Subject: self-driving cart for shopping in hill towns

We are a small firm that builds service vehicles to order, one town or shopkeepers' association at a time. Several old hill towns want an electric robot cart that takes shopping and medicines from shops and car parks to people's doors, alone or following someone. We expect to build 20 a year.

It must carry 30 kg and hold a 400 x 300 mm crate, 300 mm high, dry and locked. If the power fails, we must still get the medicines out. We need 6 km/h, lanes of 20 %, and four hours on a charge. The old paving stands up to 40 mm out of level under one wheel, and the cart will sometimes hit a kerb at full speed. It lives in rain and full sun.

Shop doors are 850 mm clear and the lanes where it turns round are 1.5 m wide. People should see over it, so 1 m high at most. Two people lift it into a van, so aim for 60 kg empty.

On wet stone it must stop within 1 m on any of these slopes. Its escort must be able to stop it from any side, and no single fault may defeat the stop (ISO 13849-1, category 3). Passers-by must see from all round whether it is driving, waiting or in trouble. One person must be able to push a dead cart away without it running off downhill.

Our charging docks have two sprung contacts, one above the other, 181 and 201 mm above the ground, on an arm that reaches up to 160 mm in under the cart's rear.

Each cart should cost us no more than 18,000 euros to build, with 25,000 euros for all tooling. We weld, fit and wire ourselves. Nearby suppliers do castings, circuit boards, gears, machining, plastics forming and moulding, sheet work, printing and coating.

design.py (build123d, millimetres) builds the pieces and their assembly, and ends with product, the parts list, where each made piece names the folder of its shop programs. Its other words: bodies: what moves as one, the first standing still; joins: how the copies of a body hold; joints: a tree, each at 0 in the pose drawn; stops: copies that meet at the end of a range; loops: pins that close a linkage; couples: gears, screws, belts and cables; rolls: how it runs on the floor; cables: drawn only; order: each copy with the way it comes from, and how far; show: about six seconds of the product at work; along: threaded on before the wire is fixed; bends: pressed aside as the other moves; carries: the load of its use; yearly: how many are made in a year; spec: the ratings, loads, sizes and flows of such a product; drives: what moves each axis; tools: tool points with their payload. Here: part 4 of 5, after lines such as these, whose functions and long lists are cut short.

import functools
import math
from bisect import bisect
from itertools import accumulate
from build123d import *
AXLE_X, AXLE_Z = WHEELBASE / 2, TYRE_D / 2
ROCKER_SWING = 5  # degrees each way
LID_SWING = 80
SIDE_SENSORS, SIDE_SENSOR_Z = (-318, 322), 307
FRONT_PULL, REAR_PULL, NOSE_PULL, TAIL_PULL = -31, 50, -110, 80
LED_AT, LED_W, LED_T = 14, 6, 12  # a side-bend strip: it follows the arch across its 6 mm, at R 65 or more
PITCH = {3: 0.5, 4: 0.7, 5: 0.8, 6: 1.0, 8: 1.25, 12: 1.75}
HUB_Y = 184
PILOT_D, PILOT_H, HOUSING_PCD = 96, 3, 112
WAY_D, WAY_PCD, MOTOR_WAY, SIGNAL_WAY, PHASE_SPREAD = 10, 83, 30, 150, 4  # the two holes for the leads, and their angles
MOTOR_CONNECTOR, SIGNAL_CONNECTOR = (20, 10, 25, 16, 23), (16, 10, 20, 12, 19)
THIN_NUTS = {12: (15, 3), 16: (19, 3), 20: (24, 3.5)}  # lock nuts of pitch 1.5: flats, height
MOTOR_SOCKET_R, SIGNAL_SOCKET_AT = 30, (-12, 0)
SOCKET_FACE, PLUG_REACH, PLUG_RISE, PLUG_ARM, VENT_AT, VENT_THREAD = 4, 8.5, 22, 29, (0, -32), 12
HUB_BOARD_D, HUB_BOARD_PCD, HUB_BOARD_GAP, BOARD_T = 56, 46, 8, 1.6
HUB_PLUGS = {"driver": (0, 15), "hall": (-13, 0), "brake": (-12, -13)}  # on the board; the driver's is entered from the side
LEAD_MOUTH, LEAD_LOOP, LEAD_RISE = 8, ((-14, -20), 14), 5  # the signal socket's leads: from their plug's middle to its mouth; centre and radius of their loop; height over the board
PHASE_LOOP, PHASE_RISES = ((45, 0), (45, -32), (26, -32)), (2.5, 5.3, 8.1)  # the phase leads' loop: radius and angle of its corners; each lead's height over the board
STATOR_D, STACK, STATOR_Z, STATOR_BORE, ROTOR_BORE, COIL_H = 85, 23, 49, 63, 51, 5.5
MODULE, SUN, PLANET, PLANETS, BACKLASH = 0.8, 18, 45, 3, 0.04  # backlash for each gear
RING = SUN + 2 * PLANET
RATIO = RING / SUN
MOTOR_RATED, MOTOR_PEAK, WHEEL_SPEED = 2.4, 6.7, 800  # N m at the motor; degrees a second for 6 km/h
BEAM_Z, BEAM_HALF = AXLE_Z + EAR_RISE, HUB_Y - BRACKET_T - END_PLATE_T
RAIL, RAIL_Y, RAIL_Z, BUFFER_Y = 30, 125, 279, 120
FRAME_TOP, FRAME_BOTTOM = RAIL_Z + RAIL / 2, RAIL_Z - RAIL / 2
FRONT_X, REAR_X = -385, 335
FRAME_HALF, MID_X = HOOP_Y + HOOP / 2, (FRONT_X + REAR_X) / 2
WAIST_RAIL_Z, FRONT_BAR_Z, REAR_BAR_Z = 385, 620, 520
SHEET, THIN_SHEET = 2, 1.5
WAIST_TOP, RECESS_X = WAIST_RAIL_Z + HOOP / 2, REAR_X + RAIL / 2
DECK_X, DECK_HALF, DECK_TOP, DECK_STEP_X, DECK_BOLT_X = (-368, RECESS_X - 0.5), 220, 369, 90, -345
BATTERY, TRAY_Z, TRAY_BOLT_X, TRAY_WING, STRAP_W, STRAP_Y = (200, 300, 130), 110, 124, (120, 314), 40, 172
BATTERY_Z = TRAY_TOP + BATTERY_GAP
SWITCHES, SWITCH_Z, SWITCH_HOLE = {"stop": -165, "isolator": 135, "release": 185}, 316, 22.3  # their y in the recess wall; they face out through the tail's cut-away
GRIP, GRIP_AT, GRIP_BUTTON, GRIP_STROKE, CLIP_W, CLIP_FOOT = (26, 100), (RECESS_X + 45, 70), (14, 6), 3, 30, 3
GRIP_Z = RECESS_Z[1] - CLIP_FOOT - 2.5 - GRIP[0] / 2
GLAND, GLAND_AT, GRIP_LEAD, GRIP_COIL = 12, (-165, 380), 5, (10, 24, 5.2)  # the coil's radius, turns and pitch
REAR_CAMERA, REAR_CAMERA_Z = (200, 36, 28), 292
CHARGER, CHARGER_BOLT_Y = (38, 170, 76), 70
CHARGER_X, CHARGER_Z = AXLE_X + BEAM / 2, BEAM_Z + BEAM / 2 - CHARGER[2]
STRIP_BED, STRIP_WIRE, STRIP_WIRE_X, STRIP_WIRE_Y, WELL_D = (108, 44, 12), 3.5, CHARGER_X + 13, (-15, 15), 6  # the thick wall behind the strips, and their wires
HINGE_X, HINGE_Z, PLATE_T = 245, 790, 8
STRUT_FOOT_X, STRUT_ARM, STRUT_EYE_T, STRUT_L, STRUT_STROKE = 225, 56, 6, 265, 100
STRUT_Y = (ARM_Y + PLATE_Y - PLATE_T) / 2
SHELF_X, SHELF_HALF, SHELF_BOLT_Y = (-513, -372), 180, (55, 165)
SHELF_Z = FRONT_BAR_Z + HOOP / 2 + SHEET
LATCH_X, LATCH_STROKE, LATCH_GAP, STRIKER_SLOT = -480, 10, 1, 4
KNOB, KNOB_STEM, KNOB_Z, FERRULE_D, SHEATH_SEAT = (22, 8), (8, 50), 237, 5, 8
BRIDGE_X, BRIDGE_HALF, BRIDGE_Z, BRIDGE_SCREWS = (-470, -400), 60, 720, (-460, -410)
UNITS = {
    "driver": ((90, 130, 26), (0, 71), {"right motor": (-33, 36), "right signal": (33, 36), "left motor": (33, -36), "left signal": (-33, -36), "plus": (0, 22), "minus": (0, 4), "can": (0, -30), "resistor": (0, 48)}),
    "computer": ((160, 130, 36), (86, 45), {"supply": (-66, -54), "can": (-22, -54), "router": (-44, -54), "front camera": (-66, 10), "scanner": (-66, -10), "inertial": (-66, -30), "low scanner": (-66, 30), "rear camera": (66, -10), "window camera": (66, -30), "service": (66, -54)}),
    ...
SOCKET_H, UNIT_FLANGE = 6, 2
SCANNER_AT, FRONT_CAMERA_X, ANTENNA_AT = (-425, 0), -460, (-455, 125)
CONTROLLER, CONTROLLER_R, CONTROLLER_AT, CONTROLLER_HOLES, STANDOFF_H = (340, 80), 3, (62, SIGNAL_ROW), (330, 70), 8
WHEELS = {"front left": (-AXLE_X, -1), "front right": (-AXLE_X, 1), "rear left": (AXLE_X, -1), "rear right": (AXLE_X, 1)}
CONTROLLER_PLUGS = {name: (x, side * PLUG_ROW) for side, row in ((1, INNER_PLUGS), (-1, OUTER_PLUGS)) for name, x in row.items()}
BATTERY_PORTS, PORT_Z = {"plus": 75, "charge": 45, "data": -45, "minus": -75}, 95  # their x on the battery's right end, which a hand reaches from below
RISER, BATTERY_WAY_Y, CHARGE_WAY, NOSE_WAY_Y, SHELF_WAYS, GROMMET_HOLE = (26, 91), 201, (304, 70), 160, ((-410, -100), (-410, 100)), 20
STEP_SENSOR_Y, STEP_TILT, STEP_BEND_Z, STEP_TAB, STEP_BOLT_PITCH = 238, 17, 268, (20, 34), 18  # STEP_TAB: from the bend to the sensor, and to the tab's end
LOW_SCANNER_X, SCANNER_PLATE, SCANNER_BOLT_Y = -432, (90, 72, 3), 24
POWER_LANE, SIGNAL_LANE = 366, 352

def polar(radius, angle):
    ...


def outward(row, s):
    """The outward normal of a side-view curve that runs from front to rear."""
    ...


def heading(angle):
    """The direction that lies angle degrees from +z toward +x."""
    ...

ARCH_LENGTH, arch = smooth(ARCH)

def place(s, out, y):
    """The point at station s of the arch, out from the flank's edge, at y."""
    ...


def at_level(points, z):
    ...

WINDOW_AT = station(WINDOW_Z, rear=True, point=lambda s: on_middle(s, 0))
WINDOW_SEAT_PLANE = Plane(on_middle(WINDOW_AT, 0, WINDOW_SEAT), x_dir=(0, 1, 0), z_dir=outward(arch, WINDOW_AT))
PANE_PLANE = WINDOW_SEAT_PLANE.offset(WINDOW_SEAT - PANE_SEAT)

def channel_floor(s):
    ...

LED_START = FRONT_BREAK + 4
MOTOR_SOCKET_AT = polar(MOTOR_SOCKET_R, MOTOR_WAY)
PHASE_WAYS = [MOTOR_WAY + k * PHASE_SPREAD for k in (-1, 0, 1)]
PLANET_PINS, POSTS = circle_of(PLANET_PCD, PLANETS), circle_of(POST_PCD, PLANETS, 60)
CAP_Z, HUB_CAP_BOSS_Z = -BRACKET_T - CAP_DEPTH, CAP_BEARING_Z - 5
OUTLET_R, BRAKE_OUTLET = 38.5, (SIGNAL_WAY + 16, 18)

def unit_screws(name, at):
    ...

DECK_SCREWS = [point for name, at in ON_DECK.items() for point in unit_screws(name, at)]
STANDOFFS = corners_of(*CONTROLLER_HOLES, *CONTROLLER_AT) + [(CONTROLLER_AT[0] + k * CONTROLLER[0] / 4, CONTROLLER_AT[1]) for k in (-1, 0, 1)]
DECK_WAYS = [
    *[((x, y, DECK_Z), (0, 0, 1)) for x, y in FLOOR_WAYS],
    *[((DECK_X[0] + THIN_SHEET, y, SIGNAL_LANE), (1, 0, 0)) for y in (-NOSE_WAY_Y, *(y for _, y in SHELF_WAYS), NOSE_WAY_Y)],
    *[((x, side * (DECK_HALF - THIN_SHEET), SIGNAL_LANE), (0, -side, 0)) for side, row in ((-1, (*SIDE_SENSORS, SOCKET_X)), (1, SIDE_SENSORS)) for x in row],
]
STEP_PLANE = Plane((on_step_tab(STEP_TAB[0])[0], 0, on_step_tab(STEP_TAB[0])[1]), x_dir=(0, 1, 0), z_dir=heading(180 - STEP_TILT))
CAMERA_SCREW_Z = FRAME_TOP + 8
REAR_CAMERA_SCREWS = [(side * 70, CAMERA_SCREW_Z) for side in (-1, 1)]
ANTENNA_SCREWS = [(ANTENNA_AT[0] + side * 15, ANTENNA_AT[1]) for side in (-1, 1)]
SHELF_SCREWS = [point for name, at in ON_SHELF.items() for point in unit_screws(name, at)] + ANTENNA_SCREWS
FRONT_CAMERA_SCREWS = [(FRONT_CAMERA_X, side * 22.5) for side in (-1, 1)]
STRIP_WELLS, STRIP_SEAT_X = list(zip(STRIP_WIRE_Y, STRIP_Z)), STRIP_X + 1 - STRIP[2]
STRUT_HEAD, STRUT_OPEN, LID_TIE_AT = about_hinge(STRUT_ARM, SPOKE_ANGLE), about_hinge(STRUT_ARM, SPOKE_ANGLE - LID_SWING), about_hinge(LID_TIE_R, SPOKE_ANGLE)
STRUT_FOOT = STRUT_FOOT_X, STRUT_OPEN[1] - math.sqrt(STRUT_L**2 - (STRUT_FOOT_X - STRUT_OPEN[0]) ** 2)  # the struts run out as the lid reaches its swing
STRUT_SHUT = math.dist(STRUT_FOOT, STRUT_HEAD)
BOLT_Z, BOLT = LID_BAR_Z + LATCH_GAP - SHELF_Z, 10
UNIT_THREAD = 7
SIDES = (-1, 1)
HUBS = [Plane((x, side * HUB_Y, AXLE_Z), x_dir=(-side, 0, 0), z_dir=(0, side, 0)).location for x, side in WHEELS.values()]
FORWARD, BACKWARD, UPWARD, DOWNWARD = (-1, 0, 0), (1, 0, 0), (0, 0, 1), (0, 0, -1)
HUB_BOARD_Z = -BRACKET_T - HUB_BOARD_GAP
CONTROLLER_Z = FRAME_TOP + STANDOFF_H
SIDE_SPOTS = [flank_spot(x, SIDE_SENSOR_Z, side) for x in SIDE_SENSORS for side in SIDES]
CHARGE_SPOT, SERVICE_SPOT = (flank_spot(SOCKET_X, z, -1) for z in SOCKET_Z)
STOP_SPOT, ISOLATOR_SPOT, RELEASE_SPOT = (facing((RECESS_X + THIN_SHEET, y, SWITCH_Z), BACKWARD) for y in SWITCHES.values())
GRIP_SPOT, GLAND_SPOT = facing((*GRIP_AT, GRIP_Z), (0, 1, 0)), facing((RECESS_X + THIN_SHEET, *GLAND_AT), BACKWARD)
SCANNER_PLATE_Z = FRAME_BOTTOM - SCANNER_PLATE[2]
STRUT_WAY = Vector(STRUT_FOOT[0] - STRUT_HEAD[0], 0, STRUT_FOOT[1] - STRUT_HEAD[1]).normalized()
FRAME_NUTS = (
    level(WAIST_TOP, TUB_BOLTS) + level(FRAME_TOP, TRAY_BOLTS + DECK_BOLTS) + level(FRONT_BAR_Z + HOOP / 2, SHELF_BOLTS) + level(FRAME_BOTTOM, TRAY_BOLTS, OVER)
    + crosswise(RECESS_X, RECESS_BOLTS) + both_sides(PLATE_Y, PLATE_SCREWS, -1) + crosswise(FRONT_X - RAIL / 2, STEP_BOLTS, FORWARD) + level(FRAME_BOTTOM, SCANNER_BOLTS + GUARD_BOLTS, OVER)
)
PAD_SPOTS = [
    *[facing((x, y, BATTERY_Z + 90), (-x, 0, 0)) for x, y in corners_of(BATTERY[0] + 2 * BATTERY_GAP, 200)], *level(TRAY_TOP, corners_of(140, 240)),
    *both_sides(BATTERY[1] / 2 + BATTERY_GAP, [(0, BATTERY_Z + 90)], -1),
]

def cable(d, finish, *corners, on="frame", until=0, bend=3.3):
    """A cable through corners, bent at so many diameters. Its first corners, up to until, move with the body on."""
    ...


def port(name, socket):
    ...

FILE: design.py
def plug(name, dx=0):
    x, y = CONTROLLER_PLUGS[name]
    return CONTROLLER_AT[0] + x + dx, CONTROLLER_AT[1] + y, CONTROLLER_Z + BOARD_T


def terminal(name, dy=0):
    """On top of a switch's contact block."""
    return RECESS_X + THIN_SHEET - 38, SWITCHES[name] + dy, SWITCH_Z + 15


def from_pole(name, dx=0, dz=0, lane=SIGNAL_LANE):
    """From a socket on the battery's end, up through the deck's floor."""
    x, y, z = BATTERY_PORTS[name] + dx, BATTERY_WAY_Y - dz, BATTERY_Z + PORT_Z + dz
    return [(x, BATTERY[1] / 2 + SOCKET_H, z), (x, y, z), (x, y, lane)]


def down_to(end, *via, lane=SIGNAL_LANE):
    """Along a lane over the deck, and down into a socket."""
    return [*at_level([*via, end[:2]], lane), end]


def between(start, end, *via, lane=SIGNAL_LANE):
    return [start, *down_to(end, start[:2], *via, lane=lane)]


def hub_cables(k, name):
    """The leads inside a hub, as far as its two sockets, and the cables from its plugs to the driver and the controller."""
    (x, side), (end, hand) = WHEELS[name], name.split()
    body, bow = ("rocker", 19) if end == "front" else ("frame", 0)  # the bow is slack for the rocker's swing
    outlet, way, board = STATOR_Z - COIL_H - 3, WAY_PCD / 2, HUB_BOARD_Z - BOARD_T
    here = lambda *points: [(HUBS[k] * Pos(p)).position for p in points]
    run = lambda angle, *steps: here(*[(*polar(r, angle), z) for r, z in steps])
    inside = lambda d, finish, corners: cable(d, finish, *corners, on=body, until=len(corners))

    def over_board(angle, to, *via):
        at = -HUB_PLUGS[to][0], HUB_PLUGS[to][1]
        return run(angle, (way, board - 13)) + here(*at_level([*via, at], board - 13), (*at, board))

    def to_socket(angle, contact, z):
        turns, r = here(*at_level([polar(*corner) for corner in PHASE_LOOP], z)), MOTOR_SOCKET_R + 3
        return run(angle, *phase, (way, z)) + turns + run(contact, (r, z), (r, CAP_Z + MOTOR_CONNECTOR[1]))

    def from_plug(d, finish, at, to, shift=0, lane=SIGNAL_LANE):
        start = here(*[(at[0], at[1] + PLUG_ARM + rise, CAP_Z - PLUG_RISE + shift) for rise in (0, 12)])
        riser = x - side * math.copysign(RISER[0], at[0]), side * (RISER[1] + shift)
        knee = riser[0], riser[1] - side * bow, start[1].Z + 44
        return cable(d, finish, *start, knee, (*riser, RAIL_Z - 4), *down_to(to, riser, lane=lane), on=body, until=len(start))

    (middle, radius), (plug_x, plug_y) = LEAD_LOOP, HUB_PLUGS["driver"]
    loop = [(middle[0] + dx, middle[1] + dy) for dx, dy in (polar(radius / math.cos(math.pi / 8), -22.5 - 45 * n) for n in range(5))]
    phase = (OUTLET_R, outlet), (OUTLET_R, outlet - 2.5), (way, outlet - 8.5)
    hall = run(SIGNAL_WAY, *phase[:2]) + run(SIGNAL_WAY - 2.5, phase[2])
    brake = run(BRAKE_OUTLET[0], (way, BRAKE_OUTLET[1] - PILOT_H), (way, 10)) + run(SIGNAL_WAY + 2.5, (way, 2))
    return [
        # The phase leads reach 110 beyond the bracket: they are joined to their socket beside the open hub, and lie in a loop along the cap's wall.
        *[inside(2.6, ORANGE, to_socket(angle, contact, board - rise)) for angle, contact, rise in zip(PHASE_WAYS, PHASE_WAYS[::-1], PHASE_RISES)],
        inside(2.5, GREY, hall + over_board(SIGNAL_WAY - 2.5, "hall", (0, 15))), inside(2.5, RED, brake + over_board(SIGNAL_WAY + 2.5, "brake", (-30, -13))),
        # The signal socket's 11 leads are 100 long: they are plugged in beside the open hub, and lie down in a flat loop as the cap goes on.
        inside(4, GREY, here(*at_level([(-plug_x, plug_y - LEAD_MOUTH), *loop, SIGNAL_SOCKET_AT], board - LEAD_RISE), (*SIGNAL_SOCKET_AT, CAP_Z + SIGNAL_CONNECTOR[1]))),
        from_plug(8, ORANGE, MOTOR_SOCKET_AT, port(f"{end} driver", f"{hand} motor"), lane=POWER_LANE),
        from_plug(5, GREY, SIGNAL_SOCKET_AT, port(f"{end} driver", f"{hand} signal"), 1.5), from_plug(3, RED, SIGNAL_SOCKET_AT, plug(f"{name} brake"), -2.5),
    ]


def through_side(x, y):
    """From y outside the deck, through a grommet in its side wall."""
    return at_level([(x, y), (x, math.copysign(DECK_HALF - 25, y))], SIGNAL_LANE)


def through_front(x, y, dz=0):
    return at_level([(x, y), (DECK_X[0] + 25, y)], SIGNAL_LANE + dz)


def from_flank(spot, depth, dx=0):
    start, turn = ((spot * Pos(0, 0, -reach)).position for reach in (depth, depth + 34))
    return [start, turn, *through_side(turn.X + dx, turn.Y)]


def from_light(side):
    foot, x = lambda s: place(s, LED_AT + LED_W / 2, side * (channel_floor(s) + LED_T / 2)), FRONT_X - 45
    return [foot(LED_START), foot(LED_START - 34), (x, side * 300, foot(LED_START - 34).Z), (x, side * 300, SIGNAL_LANE), *through_front(x, side * (NOSE_WAY_Y + 3))]


def from_step(side):
    x, _, z = (STEP_PLANE * Pos(0, 0, 8)).position
    return [(x, side * (STEP_SENSOR_Y - 17), z), (x, side * (NOSE_WAY_Y - 3), z), *through_front(x, side * (NOSE_WAY_Y - 3))]


def from_shelf(corners, way, offset, end):
    x, y = SHELF_WAYS[way][0] + offset[0], SHELF_WAYS[way][1] + offset[1]
    return [*corners, (x, y, corners[-1][2]), *through_front(x, y, offset[0]), *down_to(end)]


def from_strip(k):
    (y, z), offset = STRIP_WELLS[k], SIDES[k] * STRIP_WIRE
    x, way = STRIP_WIRE_X, (CHARGE_WAY[0], CHARGE_WAY[1] + offset)
    return [(STRIP_SEAT_X, y, z), (x, y, z), (x, y, CHARGER_Z + CHARGER[2] + 14), (*way, FRAME_TOP - 14), (*way, SIGNAL_LANE), *from_pole("charge", 2.5, offset)[::-1]]


def grip_lead():
    """From the grip through its coil and the gland to the controller."""
    (radius, turns, pitch), (x, y), (gland_y, gland_z) = GRIP_COIL, GRIP_AT, GLAND_AT
    start, coil = y - GRIP[1] / 2, []
    for k in range(4 * turns - 1):
        (dx, dz), (way_x, way_z) = polar(radius, 90 * k), polar(1, 90 * k + 90)
        coil.append(["frame", [round(v, 2) for v in (x + dx, start - 2 * radius - k * pitch / 4, GRIP_Z + dz)], [round(v, 4) for v in (way_x, -pitch / (2 * math.pi * radius), way_z)]])
    lead = cable(GRIP_LEAD, BLACK, (x, gland_y + 20, gland_z), *down_to(plug("grip"), (x, gland_y), (RECESS_X - 40, gland_y), lane=gland_z))
    return {**lead, "through": [["frame", [x, start, GRIP_Z], [0, -1, 0]], *coil, *lead["through"]]}


RED, BLACK, GREY, BLUE, ORANGE = "red rubber", "black rubber", "grey rubber", "blue rubber", "orange rubber"
HEAVY = dict(lane=POWER_LANE)
BEHIND_BRIDGE, BEHIND_SHELF, SHEATH_Z = BRIDGE_X[1] + 16, SHELF_X[1] + 7, SHELF_Z + BOLT_Z + BOLT / 2
WINDOW_LEAD = [(WINDOW_SEAT_PLANE * Pos(0, 0, z)).position for z in (-16, -40)]
WINDOW_DROP = [(WINDOW_LEAD[1].X, y, z) for y, z in ((0, REAR_BAR_Z - 50), (-FRAME_HALF - 20, REAR_BAR_Z - 50), (-FRAME_HALF - 20, SIGNAL_LANE))]
LOW_SCANNER_LEAD = at_level([(LOW_SCANNER_X, 25), (LOW_SCANNER_X, SHELF_WAYS[1][1])], SCANNER_PLATE_Z - 17) + through_front(LOW_SCANNER_X, SHELF_WAYS[1][1], -4.5)
CABLES = [
    cable(7, RED, *from_pole("plus", **HEAVY), *down_to(terminal("isolator", 9), **HEAVY)),
    cable(7, RED, *between(terminal("isolator", -9), port("fuse", "in"), **HEAVY)),
    cable(7, RED, *between(port("fuse", "out"), port("contactor", "in"), **HEAVY)),
    cable(7, BLACK, *from_pole("minus", **HEAVY), *down_to(port("bus", "battery"), **HEAVY)),
    *[cable(7, RED, *between(port("contactor", end), port(f"{end} driver", "plus"), **HEAVY)) for end in ("front", "rear")],
    *[cable(7, BLACK, *between(port("bus", end), port(f"{end} driver", "minus"), **HEAVY)) for end in ("front", "rear")],
    cable(3, RED, *between(port("fuse", "controller"), plug("supply", -2))),
    cable(3, BLACK, *between(port("bus", "controller"), plug("supply", 2), (100, 100), (100, -100))),
    cable(6, BLACK, *between(port("front driver", "resistor"), port("resistor", "leads"))),
    *[cable(STRIP_WIRE, colour, *from_strip(k)) for k, colour in enumerate((BLACK, RED))],
    cable(5, BLACK, *from_flank(CHARGE_SPOT, 30, 3), *from_pole("charge", -3.5)[::-1]),
    cable(4, BLUE, *from_flank(SERVICE_SPOT, 30, -3), *down_to(port("computer", "service"))),
    cable(5, BLACK, *between(plug("converter"), port("converter", "in"))),
    cable(4, BLACK, *between(port("converter", "computer"), port("computer", "supply"))),
    cable(4, BLACK, *between(port("converter", "router"), port("router", "supply"))),
    *[cable(5, GREY, *between(terminal("stop", dy), plug(f"stop {name}"), **HEAVY)) for name, dy in (("A", 0), ("B", 12), ("release", -12))],
    cable(6, GREY, *between(terminal("release"), plug("release"), **HEAVY)), grip_lead(),
    *[cable(5, GREY, *between(port("receiver", channel), plug(f"radio {channel}"))) for channel in "AB"],
    cable(4, BLACK, *between(port("reserve", "leads"), plug("reserve"))),
    cable(5, GREY, *between(plug("contactor"), port("contactor", "coil"))),
    *[cable(4, BLUE, *between(plug(name), port(name, "can"))) for name in ("front driver", "rear driver", "computer")],
    cable(4, BLUE, *from_pole("data"), *down_to(plug("battery"))),
    cable(4, BLUE, *between(port("computer", "router"), port("router", "computer"))),
    *[lead for k, name in enumerate(WHEELS) for lead in hub_cables(k, name)],
    *[cable(4, GREY, *from_flank(spot, 26), *down_to(plug(name))) for spot, name in zip(SIDE_SPOTS, WHEELS)],
    *[cable(3, GREY, *from_step(side), *down_to(plug(f"{hand} step"))) for hand, side in zip(("left", "right"), SIDES)],
    *[cable(4, BLACK, *from_light(side), *down_to(plug(f"{hand} lights"))) for hand, side in zip(("left", "right"), SIDES)],
    cable(3, BLACK, *from_shelf([port("latch", "coil"), *at_level([port("latch", "coil")[:2], (BEHIND_BRIDGE, 0), (BEHIND_BRIDGE, -70)], SHELF_Z + 50)], 0, (3.5, -2.5), plug("latch"))),
    # The latch's release: a sheath from the bolt's end to the front member, and its wire from there to the knob
    cable(
        4, BLACK, (LATCH_X + UNITS["latch"][0][0] + SHEATH_SEAT, 0, SHEATH_Z), (BEHIND_SHELF, 0, SHEATH_Z), (BEHIND_SHELF, 0, FRONT_BAR_Z - 60), (FRONT_X, 0, FRONT_BAR_Z - 150),
        (FRONT_X, 0, FRAME_TOP + 2), bend=6.5,
    ),
    cable(2, "steel", (FRONT_X, 0, FRAME_TOP + 2), (FRONT_X, 0, KNOB_Z + KNOB[1])),
    cable(3, GREY, *from_shelf([port("inertial", "data"), (*port("inertial", "data")[:2], SHELF_Z + 36)], 0, (-3, -3), port("computer", "inertial"))),
    cable(4, BLUE, *from_shelf(at_level([(FRONT_CAMERA_X + 12.5, -20), (BEHIND_BRIDGE, -20), (BEHIND_BRIDGE, -70)], BRIDGE_Z - 15), 0, (0, 3), port("computer", "front camera"))),
    cable(4, BLUE, *from_shelf(at_level([(SCANNER_AT[0] + 25, 0), (BEHIND_BRIDGE, 0), (BEHIND_BRIDGE, 70)], BRIDGE_Z + 10), 1, (0, -3), port("computer", "scanner"))),
    cable(4, BLUE, *LOW_SCANNER_LEAD, *down_to(port("computer", "low scanner"))),
    *[cable(3, BLACK, *from_shelf([(ANTENNA_AT[0], ANTENNA_AT[1] + dy, SHELF_Z + z) for z in (16, 32)], 1, way, port(name, "antenna"))) for name, dy, way in (("router", 0, (0, 3)), ("receiver", 4, (4, 1)))],
    cable(4, BLUE, (RECESS_X + THIN_SHEET - 8, 0, CAMERA_SCREW_Z), (RECESS_X - 28, 0, CAMERA_SCREW_Z), *down_to(port("computer", "rear camera"), (RECESS_X - 28, 0))),
    cable(4, BLUE, *WINDOW_LEAD, *WINDOW_DROP, *through_side(SIDE_SENSORS[1] - 4.5, WINDOW_DROP[-1][1]), *down_to(port("computer", "window camera"))),
]


# ---------------------------------------------------------------- what it is made of
ALLOY, FOLDING, STEEL, NYLON = "aluminium 6061-T6", "aluminium 5052-H32", "mild steel S235", "PA12"
WHITE, GLOSS, BRIGHT = "#f1f1ef paint", "#0c0c0e paint", "aluminium"
HANDS, STAINLESS = ("Left", "Right"), {"finish": "stainless steel"}


def made(material, finish, *names):
    return {name: {"folder": name.lower().replace(" ", "_"), "material": material, "finish": finish} for name in names}


def bought(what, *names, **more):
    return {name: {"bought": what, **more} for name in names}


def plated(what, *names):
    return bought(what, *names, finish="zinc steel")


def thread(male, d, pitch, start, end):
    return {"male": male, "d": d, "pitch": pitch, "from": [0, 0, start], "to": [0, 0, end]}


def special_screw(kind, d, length, *names):
    return bought(f"{kind} button head screw M{d} x {length}, stainless A2", *names, material="stainless steel 304", threads=[thread(True, d, PITCH[d], 0, -length)], **STAINLESS)


def self_sealing(d, length, *names):
    """A screw with a sealing ring let into the underside of its head."""
    return special_screw("self-sealing", d, length, *names)


def unit(name, what, grams, finish, material="aluminium", **more):
    return bought(what, name, grams=grams, finish=finish, material=material, **more)

def tapped(points, d=4, depth=UNIT_THREAD, start=0):
    return {"threads": [{"male": False, "d": d, "pitch": PITCH[d], "from": [x, y, start], "to": [x, y, start + depth]} for x, y in points]}


def feet(name):
    return tapped(unit_screws(name, (0, 0)))


def sided(*names):
    return [f"{hand} {name}" for name in names for hand in HANDS]


def switch(name, what, moving, colour, grams, collar="black plastic"):
    return {
        **unit(f"{name} body", what, 14, collar, "pa6", threads=[thread(True, 22, 1.5, -13, -0.5)]),
        **unit(f"{name} {moving}", what, 9, colour, "pa6"),
        **unit(f"{name} nut", what, 4, "grey plastic", "pa6", threads=[thread(False, 22, 1.5, -THIN_SHEET - 6, -THIN_SHEET)]),
        **unit(f"{name} contacts", what, grams, "grey plastic", "pa6"),
    }


def fine_nut(name, d, grams):
    return unit(name, f"gland lock nut M{d} x 1.5, brass", grams, "nickel", "brass", threads=[thread(False, d, 1.5, 0, THIN_NUTS[d][1])])


def connector(name, sizes, poles, grams):
    """A hub's socket with its lock nut, and the moulded plug whose coupling screw holds it there."""
    d, tail, _, coupling, _ = sizes
    mate = coupling, 1, SOCKET_FACE, SOCKET_FACE - PLUG_REACH
    return {
        **unit(f"{name} socket", f"sealed panel socket M{coupling}, {poles}, IP67, for a D-shaped hole", grams[0], "nickel", "brass", threads=[thread(True, d, 1.5, 0, -tail), thread(False, *mate)]),
        **fine_nut(f"{name} socket nut", d, grams[2]),
        **unit(f"{name} plug", f"sealed angled plug M{coupling}, {poles}, IP67, moulded on its cable", grams[1], "black plastic", "pa6", threads=[thread(True, *mate)]),
    }


MOTOR = "frameless torque motor 85 x 23, bore 51, 2.4 N m at 10.5 A, 6.7 N m peak at 29 A, 800 rpm at 24 V, with Hall sensors and thermistor"
BRAKE = "spring-applied brake 2 N m, 24 V 15 W, bore 10, 76 x 37, flange"
RIM_BEARING = "four-point ball bearing of thin section, bore 100, outside 116, 8 wide"
NEEDLES = "needle roller bearing HK0810"
STRUT = "gas spring with eyes 6/15, stroke 100, length 265, 200 N, damped to 40 mm/s, with end stop for a pull of 1.5 kN"
LATCH = "solenoid bolt latch 24 V 22 W for short duty, 12 N, spring-locked, stroke 10, with switch for shut and locked, and release by sheathed wire"
HAND_GRIP = "hold-to-run hand switch, spring return, 1 NO, 24 V 6 A, IP65, on a coiled lead of 1.5 m"
PIECES = {
    **made("ASA", WHITE, "Front panel", "Rear panel", *sided("side panel")),
    **made("ASA", GLOSS, "Nose", "Tail", *sided("skirt")),
    **made("PC", "#0a0a0d plastic", "Canopy"),
    **made("acrylic", "#b4e6d2 plastic", *sided("light cover")),
    **made(NYLON, GLOSS, *sided("front corner", "rear corner"), "Window frame"),
    **made("acrylic", "#3a3f46 plastic", "Window pane"),
    **made(NYLON, "white plastic", *sided("front channel", "shoulder channel", "crest channel", "rear channel")),
    **made(NYLON, "#18181a plastic", "Nose tie", "Tail tie", "Skirt pad", "Contact block", "Lid bar", *sided("lid block")),
    **made("ABS", "grey plastic", "Cargo tub"),
    **made(ALLOY, "black paint", "Rail", "Front member", "Rear member", "Pivot member", "Pivot box", "Hanger", "Waist rail", "Outrigger", "Tub rail", "Cross bar"),
    **made("aluminium 6061-T4", "black paint", *sided("hoop")),
    **made("structural steel S355", "black paint", "Rocker beam", "Rear beam"),
    **made(STEEL, "black paint", "Beam saddle", "End plate", "Rocker boss"),
    **made(FOLDING, "black paint", "Deck", "Deck cover", "Battery tray", "Battery strap", "Belt rail", "Recess panel", "Sensor shelf", "Sensor bridge", "Step bracket", "Scanner plate", "Knob guard"),
    **made(ALLOY, BRIGHT, "Drive housing", "Rotor hub", "Magnet holder", "Clamp ring", "Hub cap", "Rim barrel", "Tie rod", "Wheel disc", "Sensor bezel", "Beam spacer", "Hinge plate", "Lid arm", "Lid tie"),
    **made(ALLOY, "#1d1d20 anodised", "Wheel bracket", "Encoder cap", "Rim flange"),
    **made("case-hardening steel 16MnCr5", "steel", "Rotor shaft", "Planet"),
    **made("alloy steel 42CrMo4", "steel", "Ring gear", "Carrier"),
    **made("steel C45", "steel", "Carrier post"),
    **made("stainless steel 420", "stainless steel", "Rocker pin"),
    **made("stainless steel 304", "stainless steel", "Striker"),
    **made("alloy steel 42CrMo4", "zinc steel", "Hinge stud", "Strut stud"),
    **made("copper", "copper", "Contact strip"),
    **made("FR4", "green plastic", "Controller board", "Hub board"),
    **unit("Tyre", "flat-free lug tyre 240 x 124 for a rim of 160, solid microcellular polyurethane", 1080, "#1c1c1d rubber", "polyurethane rubber"),
    **unit("Motor stator", MOTOR, 464, "copper", "laminated silicon steel"),
    **unit("Motor rotor", MOTOR, 191, "nickel", "steel ring with neodymium magnets"),
    **unit("Brake body", BRAKE, 764, "zinc steel", STEEL),
    **unit("Brake disc", BRAKE, 53, "dark grey paint", "steel hub, aluminium disc with linings"),
    **bought(RIM_BEARING, "Rim bearing inner", "Rim bearing outer", grams=58, finish="steel", material="bearing steel"),
    **bought(NEEDLES, "Needle cup", "Needle cage", grams=1.5, finish="steel", material="bearing steel"),
    **bought("BEARING 698", "Tail bearing inner", "Tail bearing outer"),
    **bought("BEARING 6903", "Sun bearing inner", "Sun bearing outer"),
    **bought("BEARING 6203", "Cap bearing inner", "Cap bearing outer"),
    **unit("Lip seal", "rotary shaft seal 105 x 120 x 7, type AS with dust lip, nbr", 40, "black rubber", "rubber"),
    **unit("Wear sleeve", "hardened wear sleeve for a 105 shaft, 0.3 x 12, stainless", 9, "stainless steel", "hardened stainless steel"),
    **unit("Wave washer", "wave spring washer for a 19 bearing, 18.6 x 15.3 x 0.25, 25 N", 0.2, "blackened steel", "spring steel", flexible=True),
    **unit("Rim clip", "light spiral retaining ring for a 100 shaft, groove 97.6 x 1.35", 15, "stainless steel", "stainless spring steel", flexible=True),
    **connector("Motor", MOTOR_CONNECTOR, "3 poles, 30 A", (30, 40, 5.5)), **connector("Signal", SIGNAL_CONNECTOR, "12 poles, 1.5 A", (16, 18, 3)),
    **unit("Hub vent", "membrane vent plug M12 x 1.5, IP67", 2, "black plastic", "pa6", threads=[thread(True, VENT_THREAD, 1.5, 0, -6)]),
    **unit("Planet pin", "hardened dowel pin 8 m6 x 28, steel, ISO 8734", 11, "steel", "hardened steel, 60 HRC"),
    **unit("Planet shim", "shim ring 8 x 14 x 0.5, steel, DIN 988", 0.4, "steel", "spring steel"),
    **unit("Brake key", "parallel key DIN6885 A 3 x 3 x 10, steel C45", 0.7, "steel", "steel C45"),
    **unit("Rotor key", "parallel key DIN6885 A 6 x 6 x 14, steel C45", 3.6, "steel", "steel C45"),
    **unit("Shaft circlip", "shaft circlip DIN 471 17 x 1, groove 16.2 x 1.1", 0.8, "blackened steel", "spring steel", flexible=True),
    **unit("Bore circlip", "bore circlip DIN 472 40 x 1.75, groove 42.5 x 1.85", 5, "blackened steel", "spring steel", flexible=True),
    **unit("Board spacer", "aluminium round spacer M3 x 8, plain, outside 6", 0.4, BRIGHT),
    **unit("Rocker bush", "flanged plain bush 20 x 23 x 16.5, flange 30, plastic", 3, "dark grey plastic", "filled pa6 with solid lubricant"),
    **unit("Hinge bush", "flanged plain bush 8 x 10 x 7.5, flange 15, plastic", 0.5, "dark grey plastic", "filled pa6 with solid lubricant"),
    **unit("Tube plug", "tube end plug for tube 30 x 30 x 1-2.5", 5, "black plastic", "LDPE"),
    **unit("Rivet nut", "rivet nut M6 with small head, set flush, for walls of 0.5-3, and in the rails of 3-5.5", 2.8, "zinc steel", "zinc steel", **tapped([(0, 0)], 6, -6.5, -5)),
    **unit("Tub washer", "sealing washer M6, 25 x 3, stainless with bonded EPDM", 7, "stainless steel", "stainless steel"),
    **unit("Belt washer", "thick washer DIN 7349 M6, 6.4 x 17 x 3", 4.6, "zinc steel", "hardened steel"),
    **unit("Belt bead", "bead of elastic polyurethane adhesive, 25 x 3.4", 65, "black rubber", "polyurethane rubber"),
    **unit("Well potting", "polyurethane potting compound", 0.2, "black rubber", "polyurethane rubber"),
    **unit("Deck grommet", "push-in membrane grommet with tapered lead-in, EPDM, hole 20, wall 1.5", 2, "black rubber", "rubber"),
    **unit("Large grommet", "push-in open grommet with tapered lead-in, EPDM, hole 20, wall 2", 2, "black rubber", "rubber"),
    **bought("self-adhesive flocked EPDM wiper strip, trimmed to shape", *sided("shoulder seal"), grams=55, finish="black rubber", material="rubber EPDM"),
    **unit("Rear seal", "self-adhesive hollow EPDM bulb strip 10 x 13, cut to length", 26, "black rubber", "rubber EPDM"),
    **unit("Battery pad", "self-adhesive EPDM sponge pad 40 x 40 x 7", 2, "black rubber", "foam"),
    **unit("Release knob", "pull knob of a release cable, head 22, stem 8, 50 long", 6, "red plastic", "pa6"),
    **unit("Sheath ferrule", "stepped ferrule for a 4 mm cable sheath", 2, "nickel", "brass"),
    **bought("sealed side-bend RGB LED strip 24 V 14 W, 6 x 12, least bend radius 50, 1.4 m", *sided("light strip"), grams=110, finish="#8cf0c8 plastic", material="polyurethane"),
    **unit("Strut tube", STRUT, 70, "black paint", STEEL),
    **unit("Strut rod", STRUT, 36, "chrome", "steel C45"),
    **unit("Latch body", LATCH, 130, "zinc steel", "steel", **feet("latch")),
    **unit("Latch bolt", LATCH, 16, "chrome", "steel"),
    **unit("Battery", "LiFePO4 battery 25.6 V 40 Ah, 100 A, with protection board, fuse, thermistor and switched charge port", 8700, "black plastic", "ABS case"),
    **unit("Motor driver", "dual brushless motor driver 24 V, 2 x 50 A peak, with hard-wired torque-off input and chopper", 340, "black anodised aluminium"),
    **unit("Reserve battery", "LiFePO4 battery 25.6 V 1.5 Ah, 5 A, with protection board, fuse and thermistor", 380, "black plastic", "ABS case"),
    **unit("Computer", "fanless navigation computer 12 V 25 W", 750, "dark grey paint"),
    **unit("Converter", "DC converter 24 V to 12 V, 60 W", 150, BRIGHT),
    **unit("Router", "cellular, Wi-Fi and satellite router 12 V 5 W", 130, BRIGHT),
    **unit("Stop receiver", "radio emergency stop receiver 868 MHz, 24 V 2 W, with two safety relay outputs of 6 A", 130, "yellow plastic", "ABS case"),
    **unit("Contactor", "DC contactor 100 A with mirror contact, coil 24 V 3 W", 200, "black plastic", "pa6"),
    **unit("Fuse box", "fuse box with a 60 A and a 10 A fuse", 70, "dark red plastic", "pa6"),
    **unit("Minus bus", "covered bus bar 100 A", 70, "black plastic", "pa6"),
    **unit("Braking resistor", "braking resistor 4 ohm 150 W, aluminium housed", 220, "#c9a24a paint"),
    **unit("Laser scanner", "laser scanner 270 degrees, 905 nm, 5 V 3 W", 130, "#26282c plastic", "PC", **feet("scanner")),
    **unit("Front camera", "depth camera, USB 5 V 3 W", 75, BRIGHT, **tapped([(0, y) for _, y in FRONT_CAMERA_SCREWS], depth=-UNIT_THREAD)),
    **unit("Rear camera", "wide depth camera, USB 5 V 2 W", 200, "#141416 plastic", "PC", **tapped([(y, z - REAR_CAMERA_Z) for y, z in REAR_CAMERA_SCREWS], depth=UNIT_THREAD + 1)),
    **unit("Window camera", "camera module, USB 5 V 1 W", 20, "black plastic", "PC"),
    **unit("Inertial unit", "inertial measuring unit, USB 5 V 0.5 W", 30, "orange paint", **feet("inertial")),
    **unit("Antenna", "puck antenna for cellular, Wi-Fi, 868 MHz and satellites", 50, "black plastic", "ASA", **tapped([(x - ANTENNA_AT[0], 0) for x, _ in ANTENNA_SCREWS])),
    **unit("Range sensor", "sealed ultrasonic range sensor 5 V 0.1 W", 18, "#c4c6c8 plastic", "ABS"),
    **unit("Step sensor", "infrared distance sensor to 1.5 m, 5 V 0.4 W", 15, "black plastic", "ABS", **tapped([(-10, 0), (10, 0)], depth=12)),
    **unit("Charge socket", "charging socket 30 V 10 A with flush cap", 35, "#0c0c0e plastic", "ABS"),
    **unit("Service socket", "network socket RJ45 with flush cap", 25, "#0c0c0e plastic", "ABS"),
    **switch("Stop button", "emergency stop switch for a 22 mm hole, head 40, twist release, 3 NC, 24 V 6 A", "head", "red plastic", 39, "yellow plastic"),
    **switch("Brake release", "key switch for a 22 mm hole, key held while on, 1 NO and 1 NC, 24 V 6 A", "key", "nickel", 28),
    **unit("Release grip", HAND_GRIP, 45, "black plastic", "pa6"), **unit("Grip button", HAND_GRIP, 2, "yellow plastic", "pa6"),
    **unit("Grip clip", "spring clip for a 26 mm handle, nylon", 9, "black plastic", "pa6"),
    **bought("GLAND M12", "Cable gland", finish="black plastic"), **fine_nut("Gland nut", GLAND, 2),
    **switch("Isolator", "battery isolator switch 22 mm, 48 V 100 A", "key", "black plastic", 70),
    **bought("ORING 152x2", "O-ring"), **bought("MAGNET 6x2.5", "Encoder magnet"), **bought("FOOT 20x8.5", "Rocker buffer", "Lid buffer"),
    **bought("DIN6799 7", "Hinge clip"), **bought("DIN6799 5", "Strut clip"),
    # Screws that have no lock nut go in with medium thread-locker
    **plated("ISO4762 M3x6", "Controller screw"), **plated("ISO4762 M3x10", "Clamp screw"), **plated("ISO4762 M3x16", "Hub board screw"),
    **plated("ISO4762 M4x10", "Encoder cap screw"), **plated("ISO4762 M4x30", "Ring screw"),
    **plated("ISO4762 M4x45", "Brake screw"), **plated("ISO4762 M5x16", "Arm screw"), **plated("ISO4762 M5x20", "Housing screw"), **plated("ISO4762 M5x30", "Carrier screw"),
    **plated("ISO4762 M6x20", "Plate bolt"), **plated("ISO4762 M8x18", "Bracket bolt"), **plated("ISO4762 M8x65", "Beam bolt"),
    **plated("ISO7380 M4x8", "Deck screw", "Shelf screw", "Bridge screw", "Scanner screw", "Front camera screw", "Rear camera screw", "Striker screw", "Clip screw"),
    **plated("ISO7380 M4x10", "Step sensor screw"), **plated("ISO7380 M5x10", "Pad screw"), **plated("ISO7380 M6x10", "Strap screw"), **plated("ISO7380 M6x30", "Belt bolt"),
    **plated("ISO7380 M6x12", "Block bolt"), **plated("ISO7380 M6x16", "Deck bolt", "Tray bolt", "Recess bolt", "Shelf bolt", "Step bolt", "Scanner bolt"), **plated("ISO7380 M8x20", "Lid tie screw"),
    **bought("ISO7380 M6x20", "Tub screw", **STAINLESS), **bought("ISO10642 M3x8", "Strip screw", **STAINLESS), **special_screw("tamper-proof pin-hex", 6, 16, "Security screw"),
    **self_sealing(4, 10, "Small disc screw"), **self_sealing(5, 20, "Tie screw", "Flange screw"), **self_sealing(6, 12, "Disc screw"),
    **bought("ISO7040 M8", "Beam nut", "Stud nut"), **bought("ISO7040 M12", "Rocker nut"),
    **bought("ISO7089 M8", "Beam washer", "Stud washer"), **unit("Rocker washer", "thick washer DIN 6340 M12, 13 x 35 x 5", 33, "zinc steel", "hardened steel"),
    **bought("CLINCH M4", "Bridge nut", "Deck nut", "Clip nut"), **bought("CLINCH M6", "Tray nut", "Belt nut"), **bought("STANDOFF M3x8", "Standoff"),
    **bought("INSERT M3x6", "Strip insert"), **bought("INSERT M4x8", "Striker insert"), **bought("INSERT M5x8", "Pad insert", "Arm insert"), **bought("INSERT M6x10", "Block insert"),
}


# ---------------------------------------------------------------- bodies and joins
def each(name, count, first=1):
    return [f"{name}-{first + k}" for k in range(count)]


def ones(*names):
    return [f"{name}-1" for name in names]


IN_EACH_HUB = {
    "Housing screw": 6, "Encoder cap screw": 3, "Clamp screw": 6, "Board spacer": 3, "Hub board screw": 3, "Brake screw": 3, "Bracket bolt": 4, "Carrier post": 3, "Carrier screw": 3,
    "Planet pin": PLANETS, "Planet": PLANETS, "Needle cup": PLANETS, "Needle cage": PLANETS, "Planet shim": PLANETS,
    "Ring screw": 6, "Tie rod": 6, "Flange screw": 6, "Tie screw": 6, "Disc screw": 6, "Small disc screw": 3,
}


def of_hub(k, *names):
    return [copy for name in names for count in [IN_EACH_HUB.get(name, 1)] for copy in each(name, count, k * count + 1)]


def outer_shims(k):
    return of_hub(k + len(WHEELS), "Planet shim")


HUB_FIXED = (
    "End plate", "Bracket bolt", "Wheel bracket", "Drive housing", "Housing screw", "Encoder cap", "Encoder cap screw", "Motor socket", "Motor plug", "Signal socket", "Signal plug", "Hub vent",
    "Motor socket nut", "Signal socket nut", "Hub board", "Board spacer", "Hub board screw", "Brake body", "Brake screw", "Motor stator", "Wave washer", "Tail bearing outer", "Sun bearing outer", "Planet pin", "Needle cage",
    "Planet shim", "Carrier post", "Carrier", "Carrier screw", "Cap bearing inner", "Shaft circlip", "Wear sleeve", "Rim bearing inner", "Rim clip",
)
HUB_ROTOR = ("Rotor shaft", "Rotor hub", "Motor rotor", "Brake key", "Rotor key", "Brake disc", "Magnet holder", "Encoder magnet", "Tail bearing inner", "Sun bearing inner")
HUB_WHEEL = (
    "Tyre", "Rim flange", "Lip seal", "Rim bearing outer", "Clamp ring", "Clamp screw", "Rim barrel", "Hub cap", "Cap bearing outer", "Bore circlip", "Ring gear", "Ring screw", "O-ring",
    "Wheel disc", "Tie rod", "Flange screw", "Tie screw", "Disc screw", "Small disc screw",
)
BODIES = {
    "frame": each("Rail", 2),
    "rocker": ones("Rocker beam", "Rocker boss") + each("Rocker bush", 2) + [copy for k in (0, 1) for copy in of_hub(k, *HUB_FIXED) + outer_shims(k)],
    "lid": ones("Canopy", "Lid bar", "Striker", *sided("lid block")) + each("Striker insert", 2) + each("Striker screw", 2) + each("Arm insert", 4) + each("Arm screw", 4)
    + each("Lid arm", 2) + each("Hinge bush", 2) + each("Strut stud", 2, 3) + each("Strut clip", 2, 3) + each("Stud washer", 2, 5) + each("Stud nut", 2, 5)
    + ones("Lid tie") + each("Lid tie screw", 2),
    "bolt": ones("Latch bolt"), "stop head": ones("Stop button head"), "isolator key": ones("Isolator key"), "release key": ones("Brake release key"), "grip button": ones("Grip button"),
    **{f"{hand.lower()} strut {part}": [f"Strut {part}-{k + 1}"] for k, hand in enumerate(HANDS) for part in ("tube", "rod")},
}
JOINTS = [
    {"name": "rocker", "type": "hinge", "on": "frame", "moves": "rocker", "at": [-AXLE_X, 0, BEAM_Z], "axis": [1, 0, 0], "range": [-ROCKER_SWING, ROCKER_SWING], "holds_by": "load"},
    {"name": "latch", "type": "slide", "on": "frame", "moves": "bolt", "at": [LATCH_X, 0, SHELF_Z + BOLT_Z], "axis": [1, 0, 0], "range": [0, LATCH_STROKE]},
    # The struts' gas lifts the unlatched lid (18 to 24 N m, against 10 N m of weight at most and 2 of the wipers' drag), and their end stops end its swing; a hand shuts it with 25 N.
    {"name": "lid", "type": "hinge", "on": "frame", "moves": "lid", "at": [HINGE_X, 0, HINGE_Z], "axis": [0, 1, 0], "range": [0, LID_SWING], "after": {"latch": LATCH_STROKE}, "holds_by": "load"},
    {"name": "stop button", "type": "slide", "on": "frame", "moves": "stop head", "at": list(STOP_SPOT.position), "axis": [-1, 0, 0], "range": [0, 5], "holds_by": ones("Stop button body", "Stop button head")},
    {"name": "isolator", "type": "hinge", "on": "frame", "moves": "isolator key", "at": list(ISOLATOR_SPOT.position), "axis": [1, 0, 0], "range": [0, 90], "holds_by": ones("Isolator body", "Isolator key")},
    {"name": "brake release", "type": "hinge", "on": "frame", "moves": "release key", "at": list(RELEASE_SPOT.position), "axis": [1, 0, 0], "range": [0, 90], "holds_by": ones("Brake release body", "Brake release key")},
    {"name": "hold to run", "type": "slide", "on": "frame", "moves": "grip button", "at": list(GRIP_SPOT.position), "axis": [0, -1, 0], "range": [0, GRIP_STROKE], "holds_by": "hand"},
]
LOOPS, COUPLES, DRIVES = [], [], [{"joint": "latch", "by": ones("Latch body", "Latch bolt"), "rated": 12, "peak": 15, "speed": 100}]
for hand, side in zip(("left", "right"), SIDES):
    head, foot = ([x, side * STRUT_Y, z] for x, z in (STRUT_HEAD, STRUT_FOOT))
    JOINTS += [
        {"name": f"{hand} strut eye", "type": "hinge", "on": "lid", "moves": f"{hand} strut tube", "at": head, "axis": [0, 1, 0]},
        {"name": f"{hand} strut", "type": "slide", "on": f"{hand} strut tube", "moves": f"{hand} strut rod", "at": foot, "axis": list(STRUT_WAY), "range": [0, STRUT_L - STRUT_SHUT], "holds_by": "load"},
    ]
    LOOPS.append({"between": [f"{hand} strut rod", "frame"], "at": foot, "axis": [0, 1, 0]})

HOOPS = ones(*sided("hoop"))
JOINS = [
    # TIG welds of the frame, MAG welds of the beams
    *[[rail, other, "weld"] for rail in each("Rail", 2) for other in ones("Front member", "Rear member") + each("Pivot member", 2)],
    *[[hoop, other, "weld"] for hoop in HOOPS for other in ones("Front member", "Rear member") + each("Cross bar", 2)],
    *[[rail, other, "weld"] for k, rail in enumerate(each("Waist rail", 2)) for other in each("Tub rail", 3) + each("Outrigger", 2, 2 * k + 1)],
    *[[a, b, "weld"] for a, b in zip(each("Hanger", 2) + each("Waist rail", 2), each("Pivot member", 2) + HOOPS)],
    *[[plate, beam, "weld"] for plate, beam in zip(each("End plate", 4), ones("Rocker beam", "Rocker beam", "Rear beam", "Rear beam"))],
    *[["Pivot box-1", hanger, "weld"] for hanger in each("Hanger", 2)],
    ["Rocker boss-1", "Rocker beam-1", "weld"], *[[saddle, "Rear beam-1", "weld"] for saddle in each("Beam saddle", 2)],
]


def join(kind, pieces, bases):
    """Joins each of pieces to its base; one base serves for all."""
    JOINS.extend([piece, base, kind] for piece, base in zip(pieces, bases * len(pieces)))


join("press", each("Rocker bush", 2), ones("Rocker boss"))
join("press", each("Tube plug", 4), ones("Front member", "Rear member"))
join("crimp", each("Rivet nut", len(FRAME_NUTS)), [
    *["Tub rail-1"] * 2, *["Tub rail-3"] * 2, *each("Rail", 2) * 3, *ones("Cross bar") * 4, *each("Rail", 2) * 2, *ones("Rear member") * 2, *sorted(HOOPS * 2), *ones("Front member") * 8,
])
join("glue", each("Rocker buffer", 2), each("Rail", 2))
join("glue", ones("Sheath ferrule"), ones("Front member"))
join("press", each("Standoff", len(STANDOFFS)) + each("Deck nut", len(DECK_SCREWS)), ones("Deck"))
join("snap", each("Deck grommet", len(DECK_WAYS)), ones("Deck"))
join("snap", each("Large grommet", 2), ones("Sensor shelf"))
join("press", ones("Clip nut"), ones("Recess panel"))
join("clamp", ones("Release grip"), ones("Grip clip"))
join("press", each("Tray nut", 2), ones("Battery tray"))
join("glue", each("Battery pad", len(PAD_SPOTS)), ones("Battery tray") * 8 + ones("Battery strap") * 2)
join("press", each("Bridge nut", 4), ones("Sensor shelf"))
join("glue", each("Lid buffer", 2), ones("Sensor shelf"))
join("press", each("Strip insert", 4) + each("Block insert", 2), ones("Contact block"))
join("glue", each("Well potting", 2), ones("Contact block"))
join("press", each("Pad insert", 4), each("Skirt pad", 2))
join("press", each("Striker insert", 2), ones("Lid bar"))
join("glue", ones("Lid bar", *sided("lid block")), ones("Canopy"))
# The shell is bonded with methacrylate in a fixture that sets its seams and its belt rails; light covers, pane and sensors are set in silicone, which cuts out to change them.
join("glue", ones("Front panel", "Nose"), ones("Nose tie"))
join("glue", ones("Rear panel", "Tail"), ones("Tail tie"))
join("glue", ones("Window frame", "Rear seal"), ones("Rear panel"))
join("glue", ones("Window pane", "Window camera"), ones("Window frame"))
join("glue", ones("Charge socket", "Service socket"), ones("Left skirt"))
join("glue", each("Sensor bezel", 4), ones(*sided("skirt")))
join("glue", each("Range sensor", 4), each("Sensor bezel", 4))
CHANNELS = ("front channel", "shoulder channel", "crest channel", "rear channel")
for k, hand in enumerate(HANDS):
    own = lambda *names: ones(*[f"{hand} {name}" for name in names])
    for base in own("side panel", "light strip", "light cover"):
        join("glue", own(*CHANNELS), [base])
    join("glue", own(*CHANNELS[:3], "shoulder seal"), ones("Front panel"))
    join("glue", own(*CHANNELS[2:]), ones("Rear panel"))
    join("glue", own("front corner", "rear corner"), ones("Nose", "Tail"))
    join("glue", own("front corner", "rear corner") + [f"Skirt pad-{k + 1}"], own("skirt"))
    for bases in (own("skirt", "side panel"), [f"Belt rail-{k + 1}"]):
        join("glue", each("Belt bead", 2, 2 * k + 1), bases)
    join("press", each("Belt nut", 2, 2 * k + 1), [f"Belt rail-{k + 1}"])
    join("press", each("Arm insert", 2, 2 * k + 1), own("lid block"))
    join("press", [f"Hinge bush-{k + 1}"], [f"Lid arm-{k + 1}"])
join("snap", each("Hinge clip", 2) + each("Strut clip", 4), each("Hinge stud", 2) + each("Strut stud", 4))

for k, (name, (x, side)) in enumerate(WHEELS.items()):
    own = functools.partial(of_hub, k)
    base, axle, ahead = "rocker" if x < 0 else "frame", [x, side * HUB_Y, AXLE_Z], [0, -1, 0]
    BODIES.update({f"{name} wheel": own(*HUB_WHEEL), f"{name} rotor": own(*HUB_ROTOR)})
    JOINTS += [{"name": f"{name} {part}", "type": "hinge", "on": base, "moves": f"{name} {part}", "at": axle, "axis": ahead} for part in ("wheel", "rotor")]
    for i, (planet, cup, pin) in enumerate(zip(own("Planet"), own("Needle cup"), PLANET_PINS), 1):
        BODIES[f"{name} planet {i}"] = [planet, cup]
        JOINTS.append({"name": f"{name} planet {i}", "type": "hinge", "on": base, "moves": f"{name} planet {i}", "at": list((HUBS[k] * Pos(*pin)).position), "axis": ahead})
        COUPLES.append({"follows": f"{name} planet {i}", "drive": f"{name} wheel", "ratio": RING / PLANET, "between": [planet, *own("Ring gear")]})
    COUPLES.append({"follows": f"{name} rotor", "drive": f"{name} planet 1", "ratio": -PLANET / SUN, "between": [*own("Rotor shaft"), own("Planet")[0]]})
    DRIVES.append({"joint": f"{name} wheel", "by": own("Motor stator", "Motor rotor"), "rated": round(0.96 * RATIO * MOTOR_RATED), "peak": round(0.96 * RATIO * MOTOR_PEAK), "speed": WHEEL_SPEED, "brake": True})
    join("glue", own("Motor stator", "Motor rotor", "Magnet holder", "Encoder magnet", "Tyre"), own("Drive housing", "Rotor hub", "Rotor shaft", "Magnet holder", "Rim barrel"))
    join("press", own("Rotor hub", "Tail bearing inner", "Sun bearing inner"), own("Rotor shaft"))
    join("press", own("Sun bearing outer", "Wear sleeve", "Planet pin"), own("Drive housing"))
    join("press", own("Lip seal", "Rim bearing outer"), own("Rim flange"))
    join("press", own("Cap bearing outer", "Needle cup"), own("Hub cap") + own("Planet"))
    join("snap", own("Shaft circlip", "Bore circlip", "Rim clip"), own("Carrier", "Hub cap", "Drive housing"))


# ---------------------------------------------------------------- order of assembly
def put(names, way=None, travel=60, **more):
    return {"put": names, **({"from": list(way), "travel": travel} if way else {}), **more}


def aside(name, steps, way=None, travel=60, **more):
    """A group is built on the bench, then put in."""
    return [{"group": name, "steps": steps}, put([f"@{name}"], way, travel, **more)]


def hub_steps(k, name):
    own, side = functools.partial(of_hub, k), WHEELS[name][1]
    out, into = (0, side, 0), (0, -side, 0)
    rotor = [put(own("Rotor shaft")), put(own("Rotor key"), UPWARD, 20), put(own("Rotor hub"), into, 100), put(own("Motor rotor"), out, 70), put(own("Brake key"), UPWARD, 40)]
    housing = [
        put(own("Drive housing")), put(own("Wear sleeve"), out, 100), put(own("Sun bearing inner", "Sun bearing outer"), into, 100), put(own("Motor stator"), into, 90), put(own("Planet pin"), out, 30),
    ]
    encoder_cap = [put(own("Encoder cap")), put(own("Motor socket", "Signal socket", "Hub vent"), into, 25), put(own("Motor socket nut", "Signal socket nut"), out, 40)]
    planets = [
        step for i, (planet, cup, cage) in enumerate(zip(own("Planet"), own("Needle cup"), own("Needle cage")), 1)
        for step in aside(f"{name} planet {i}", [put([planet]), put([cup, cage], out, 15)], out, 30)
    ]
    flange = [
        put(own("Rim flange")), put(own("Lip seal"), into, 20), put(own("Rim bearing inner", "Rim bearing outer"), out, 20), put(own("Clamp ring"), out, 10), put(own("Clamp screw"), out, 20),
        put(own("Tie rod"), out, 30), put(own("Flange screw"), into, 20),
    ]
    cap = [
        put(own("Hub cap")), put(own("Cap bearing inner", "Cap bearing outer"), into, 30), put(own("Bore circlip"), into, 20), put(own("Ring gear"), into, 20), put(own("Ring screw"), out, 40),
    ]
    return [
        put(own("Wheel bracket")), put(own("Wave washer"), out, 15), put(own("Tail bearing inner", "Tail bearing outer"), out, 20), put(own("Brake body", "Brake disc"), out, 20), put(own("Brake screw"), out),
        # A sleeve backs each bearing's inner ring as the shaft is pressed into it: through the bracket's middle hole, and then through the housing's nose.
        *aside(f"{name} rotor", rotor, out), *aside(f"{name} housing", housing, out, 120), put(own("Housing screw"), into, 30),
        put(own("Magnet holder"), into, 15), put(own("Encoder magnet"), into, 10), put(own("Board spacer"), into, 10), put(own("Hub board"), into, 10), put(own("Hub board screw"), into, 20),
        *aside(f"{name} encoder cap", encoder_cap, into, 30), put(own("Encoder cap screw"), into, 50), put(own("Motor plug", "Signal plug"), into, 15),
        put(own("Planet shim"), out, 25), *planets, put(outer_shims(k), out, 15), put(own("Carrier post"), out, 25), put(own("Carrier"), out, 15), put(own("Carrier screw"), out),
        *aside(f"{name} flange", flange, out, 130), put(own("Rim clip"), out, 110), *aside(f"{name} tyre", [put(own("Rim barrel")), put(own("Tyre"), out, 130)], out, 130),
        *aside(f"{name} cap", cap, out), put(own("Shaft circlip"), out, 15),
        put(own("O-ring"), out, 10), put(own("Wheel disc"), out, 10), put(own("Tie screw", "Disc screw", "Small disc screw"), out, 25),
    ]


def wheel_steps(*names):
    steps = []
    for name in names:
        k, side = list(WHEELS).index(name), WHEELS[name][1]
        bolts = of_hub(k, "Bracket bolt")
        steps += [*aside(f"{name} drive", hub_steps(k, name), (0, side, 0), 80), put(bolts[::2], (0, -side, 0), 30), put(bolts[1::2], path=[[0, -19 * side, 0], [0, 0, 40]])]
    return steps


def per_side(steps):
    """Steps for the left, then the right side; steps gets the copies' number, the hand, and the ways out and in."""
    return [step for k, (hand, side) in enumerate(zip(HANDS, SIDES), 1) for step in steps(k, hand, (0, side, 0), (0, -side, 0))]


def channel_steps(*names):
    return per_side(lambda k, hand, out, into: [put(ones(f"{hand} {name}"), into, 130) for name in names])


def switch_steps(name, moving):
    return [put(ones(f"{name} body", f"{name} {moving}"), BACKWARD, 100), put(ones(f"{name} nut"), FORWARD, 20), put(ones(f"{name} contacts"), FORWARD, 20)]


def step_sensor_steps(k, hand, out, into):
    sensor = [put([f"Step bracket-{k}"]), put([f"Step sensor-{k}"], STEP_PLANE.z_dir, 20), put(each("Step sensor screw", 2, 2 * k - 1), -STEP_PLANE.z_dir, 40)]
    return [*aside(f"{hand} step sensor", sensor, FORWARD, 30), put(each("Step bolt", 2, 2 * k - 1), FORWARD, 50)]


FRAME_STEPS = [
    put(ones("Rear member")), put(each("Rail", 2), FORWARD),
    *aside("pivot", [put(ones("Pivot box")), *[put([f"{name}-{k}"], way, 20) for name in ("Hanger", "Pivot member") for k, way in ((1, FORWARD), (2, BACKWARD))]], DOWNWARD, 100),
    put(ones("Front member"), FORWARD),
    *per_side(lambda k, hand, out, into: aside(f"{hand} hoop", [put(ones(f"{hand} hoop")), put([f"Waist rail-{k}"], out, 30), put(each("Outrigger", 2, 2 * k - 1), out, 30)], UPWARD)),
    put(each("Tub rail", 3) + each("Cross bar", 2), UPWARD, 400), put(each("Rivet nut", 14), UPWARD, 500), put(each("Rivet nut", 4, 25), FORWARD),
    put(each("Rivet nut", 4, 15) + each("Rivet nut", 4, 29), DOWNWARD), put(each("Rivet nut", 2, 19), BACKWARD), *per_side(lambda k, hand, out, into: [put(each("Rivet nut", 2, 19 + 2 * k), into)]),
    *per_side(lambda k, hand, out, into: [put(each("Tube plug", 2, 2 * k - 1), out, 20)]), put(each("Rocker buffer", 2), DOWNWARD),
    put(ones("Sheath ferrule"), UPWARD, 20), *per_side(step_sensor_steps),
]
DECK_STEPS = [
    put(ones("Deck")), put(each("Standoff", len(STANDOFFS)) + each("Deck nut", len(DECK_SCREWS)), DOWNWARD, 15), *[put([f"Deck grommet-{k}"], way, 20) for k, (_, way) in enumerate(DECK_WAYS, 1)],
    put(each("Motor driver", 2) + ones("Computer", "Converter", "Router", "Contactor", "Fuse box", "Minus bus", "Braking resistor", "Reserve battery", "Stop receiver", "Controller board"), UPWARD, 110),
    put(each("Deck screw", len(DECK_SCREWS)), UPWARD, 110), put(each("Controller screw", len(STANDOFFS)), UPWARD, 110),
]
ROCKER_STEPS = [
    put(ones("Rocker beam")), put(ones("Rocker boss"), FORWARD, 80), *per_side(lambda k, hand, out, into: [put([f"End plate-{k}"], out, 20)]),
    put(["Rocker bush-1"], FORWARD, 30), put(["Rocker bush-2"], BACKWARD, 30), *wheel_steps("front left", "front right"),
]
REAR_AXLE_STEPS = [
    put(ones("Rear beam")), *per_side(lambda k, hand, out, into: [put([f"End plate-{k + 2}"], out, 20)]), put(each("Beam saddle", 2), UPWARD, 40),
    *aside("contacts", [
        put(ones("Contact block")), put(each("Block insert", 2), FORWARD, 15), put(each("Strip insert", 4), BACKWARD, 15), put(each("Contact strip", 2), BACKWARD, 10), put(each("Strip screw", 4), BACKWARD, 15),
        put(each("Well potting", 2), in_place="poured"),
    ], BACKWARD),
    put(each("Block bolt", 2), FORWARD), *wheel_steps("rear left", "rear right"), put(each("Beam spacer", 4), UPWARD, 80),
]
BATTERY_STEPS = [
    put(ones("Battery tray")), put(each("Tray nut", 2), DOWNWARD, 20), put(each("Battery pad", 8), UPWARD, 170),
    *aside("strap", [put(ones("Battery strap")), put(each("Battery pad", 2, 9), FORWARD), put(ones("Battery"), DOWNWARD, 150)], UPWARD, 170), put(each("Strap screw", 2), UPWARD, 170),
]
RECESS_STEPS = [
    put(ones("Recess panel")), put(ones("Rear camera"), BACKWARD, 80), put(each("Rear camera screw", 2), FORWARD, 20),
    *switch_steps("Stop button", "head"), *switch_steps("Isolator", "key"), *switch_steps("Brake release", "key"),
    put(ones("Cable gland"), BACKWARD, 80), put(ones("Gland nut"), FORWARD, 20), put(ones("Clip nut"), UPWARD, 10), put(ones("Grip clip"), BACKWARD, 50), put(ones("Clip screw"), DOWNWARD, 200),
    put(ones("Release grip", "Grip button"), path=[[0, 70, 0], [60, 0, 0]]),
]
REAR_PANEL_STEPS = [
    put(ones("Rear panel")),
    *aside("window", [put(ones("Window frame")), put(ones("Window camera"), -outward(arch, WINDOW_AT), 30), put(ones("Window pane"), PANE_PLANE.z_dir, 20)], -heading(REAR_PULL), 300),
    put(ones("Rear seal"), UPWARD, 30), put(ones("Tail tie"), FORWARD, 300),
]
SHELL_STEPS = [
    put(ones("Front panel")), put(ones("Nose tie"), BACKWARD, 800), *channel_steps(*CHANNELS[:3]), *aside("rear panel", REAR_PANEL_STEPS, heading(REAR_PULL), 300), *channel_steps(CHANNELS[3]),
    *per_side(lambda k, hand, out, into: [put(ones(f"{hand} front corner"), out, 80), put(ones(f"{hand} rear corner"), DOWNWARD)]), put(ones("Nose"), FORWARD, 150), put(ones("Tail"), BACKWARD, 100),
    put(ones(*sided("shoulder seal")), heading(FRONT_PULL), 200),
    *per_side(lambda k, hand, out, into: [
        put(ones(f"{hand} light strip"), out, 120),
        *aside(f"{hand} flank", [
            put(ones(f"{hand} skirt")), put([f"Sensor bezel-{k}", f"Sensor bezel-{k + 2}"], SIDE_SPOTS[k - 1].z_axis.direction, 40),
            put([f"Range sensor-{k}", f"Range sensor-{k + 2}"], -SIDE_SPOTS[k - 1].z_axis.direction),
            *[put(ones(name), -spot.z_axis.direction) for name, spot in (("Charge socket", CHARGE_SPOT), ("Service socket", SERVICE_SPOT)) if hand == "Left"],
            *aside(f"{hand} pad", [put([f"Skirt pad-{k}"]), put([f"Pad insert-{k}", f"Pad insert-{k + 2}"], DOWNWARD, 15)], into),
            *aside(f"{hand} belt", [put([f"Belt rail-{k}"]), put(each("Belt nut", 2, 2 * k - 1), UPWARD, 15), put(each("Belt bead", 2, 2 * k - 1), out, 10)], into),
            put(ones(f"{hand} side panel"), out, 80),
        ], out, 120),
        put(ones(f"{hand} light cover"), out, 120),
    ]),
]
SHELF_STEPS = [
    put(ones("Sensor shelf")), put(each("Bridge nut", 4), DOWNWARD, 10), put(each("Large grommet", 2) + each("Lid buffer", 2) + ones("Inertial unit", "Antenna"), UPWARD, 40),
    put(ones("Latch body", "Latch bolt"), UPWARD, 40), put(each("Shelf screw", len(SHELF_SCREWS)), DOWNWARD, 15),
    *aside("bridge", [
        put(ones("Sensor bridge")), put(ones("Laser scanner"), UPWARD, 20), put(each("Scanner screw", 2), DOWNWARD, 100), put(ones("Front camera"), FORWARD, 40), put(each("Front camera screw", 2), UPWARD, 90),
    ], UPWARD),
    put(each("Bridge screw", 4), UPWARD, 170),
]
CANOPY_STEPS = [
    put(ones("Canopy")),
    *aside("lid bar", [put(ones("Lid bar")), put(each("Striker insert", 2), DOWNWARD, 15), put(ones("Striker"), DOWNWARD, 10), put(each("Striker screw", 2), DOWNWARD, 15)], (1, 0, -1), 120),
]
LOW_SCANNER_STEPS = [put(ones("Scanner plate")), put(["Laser scanner-2"], DOWNWARD, 20), put(each("Scanner screw", 2, 3), UPWARD, 20)]
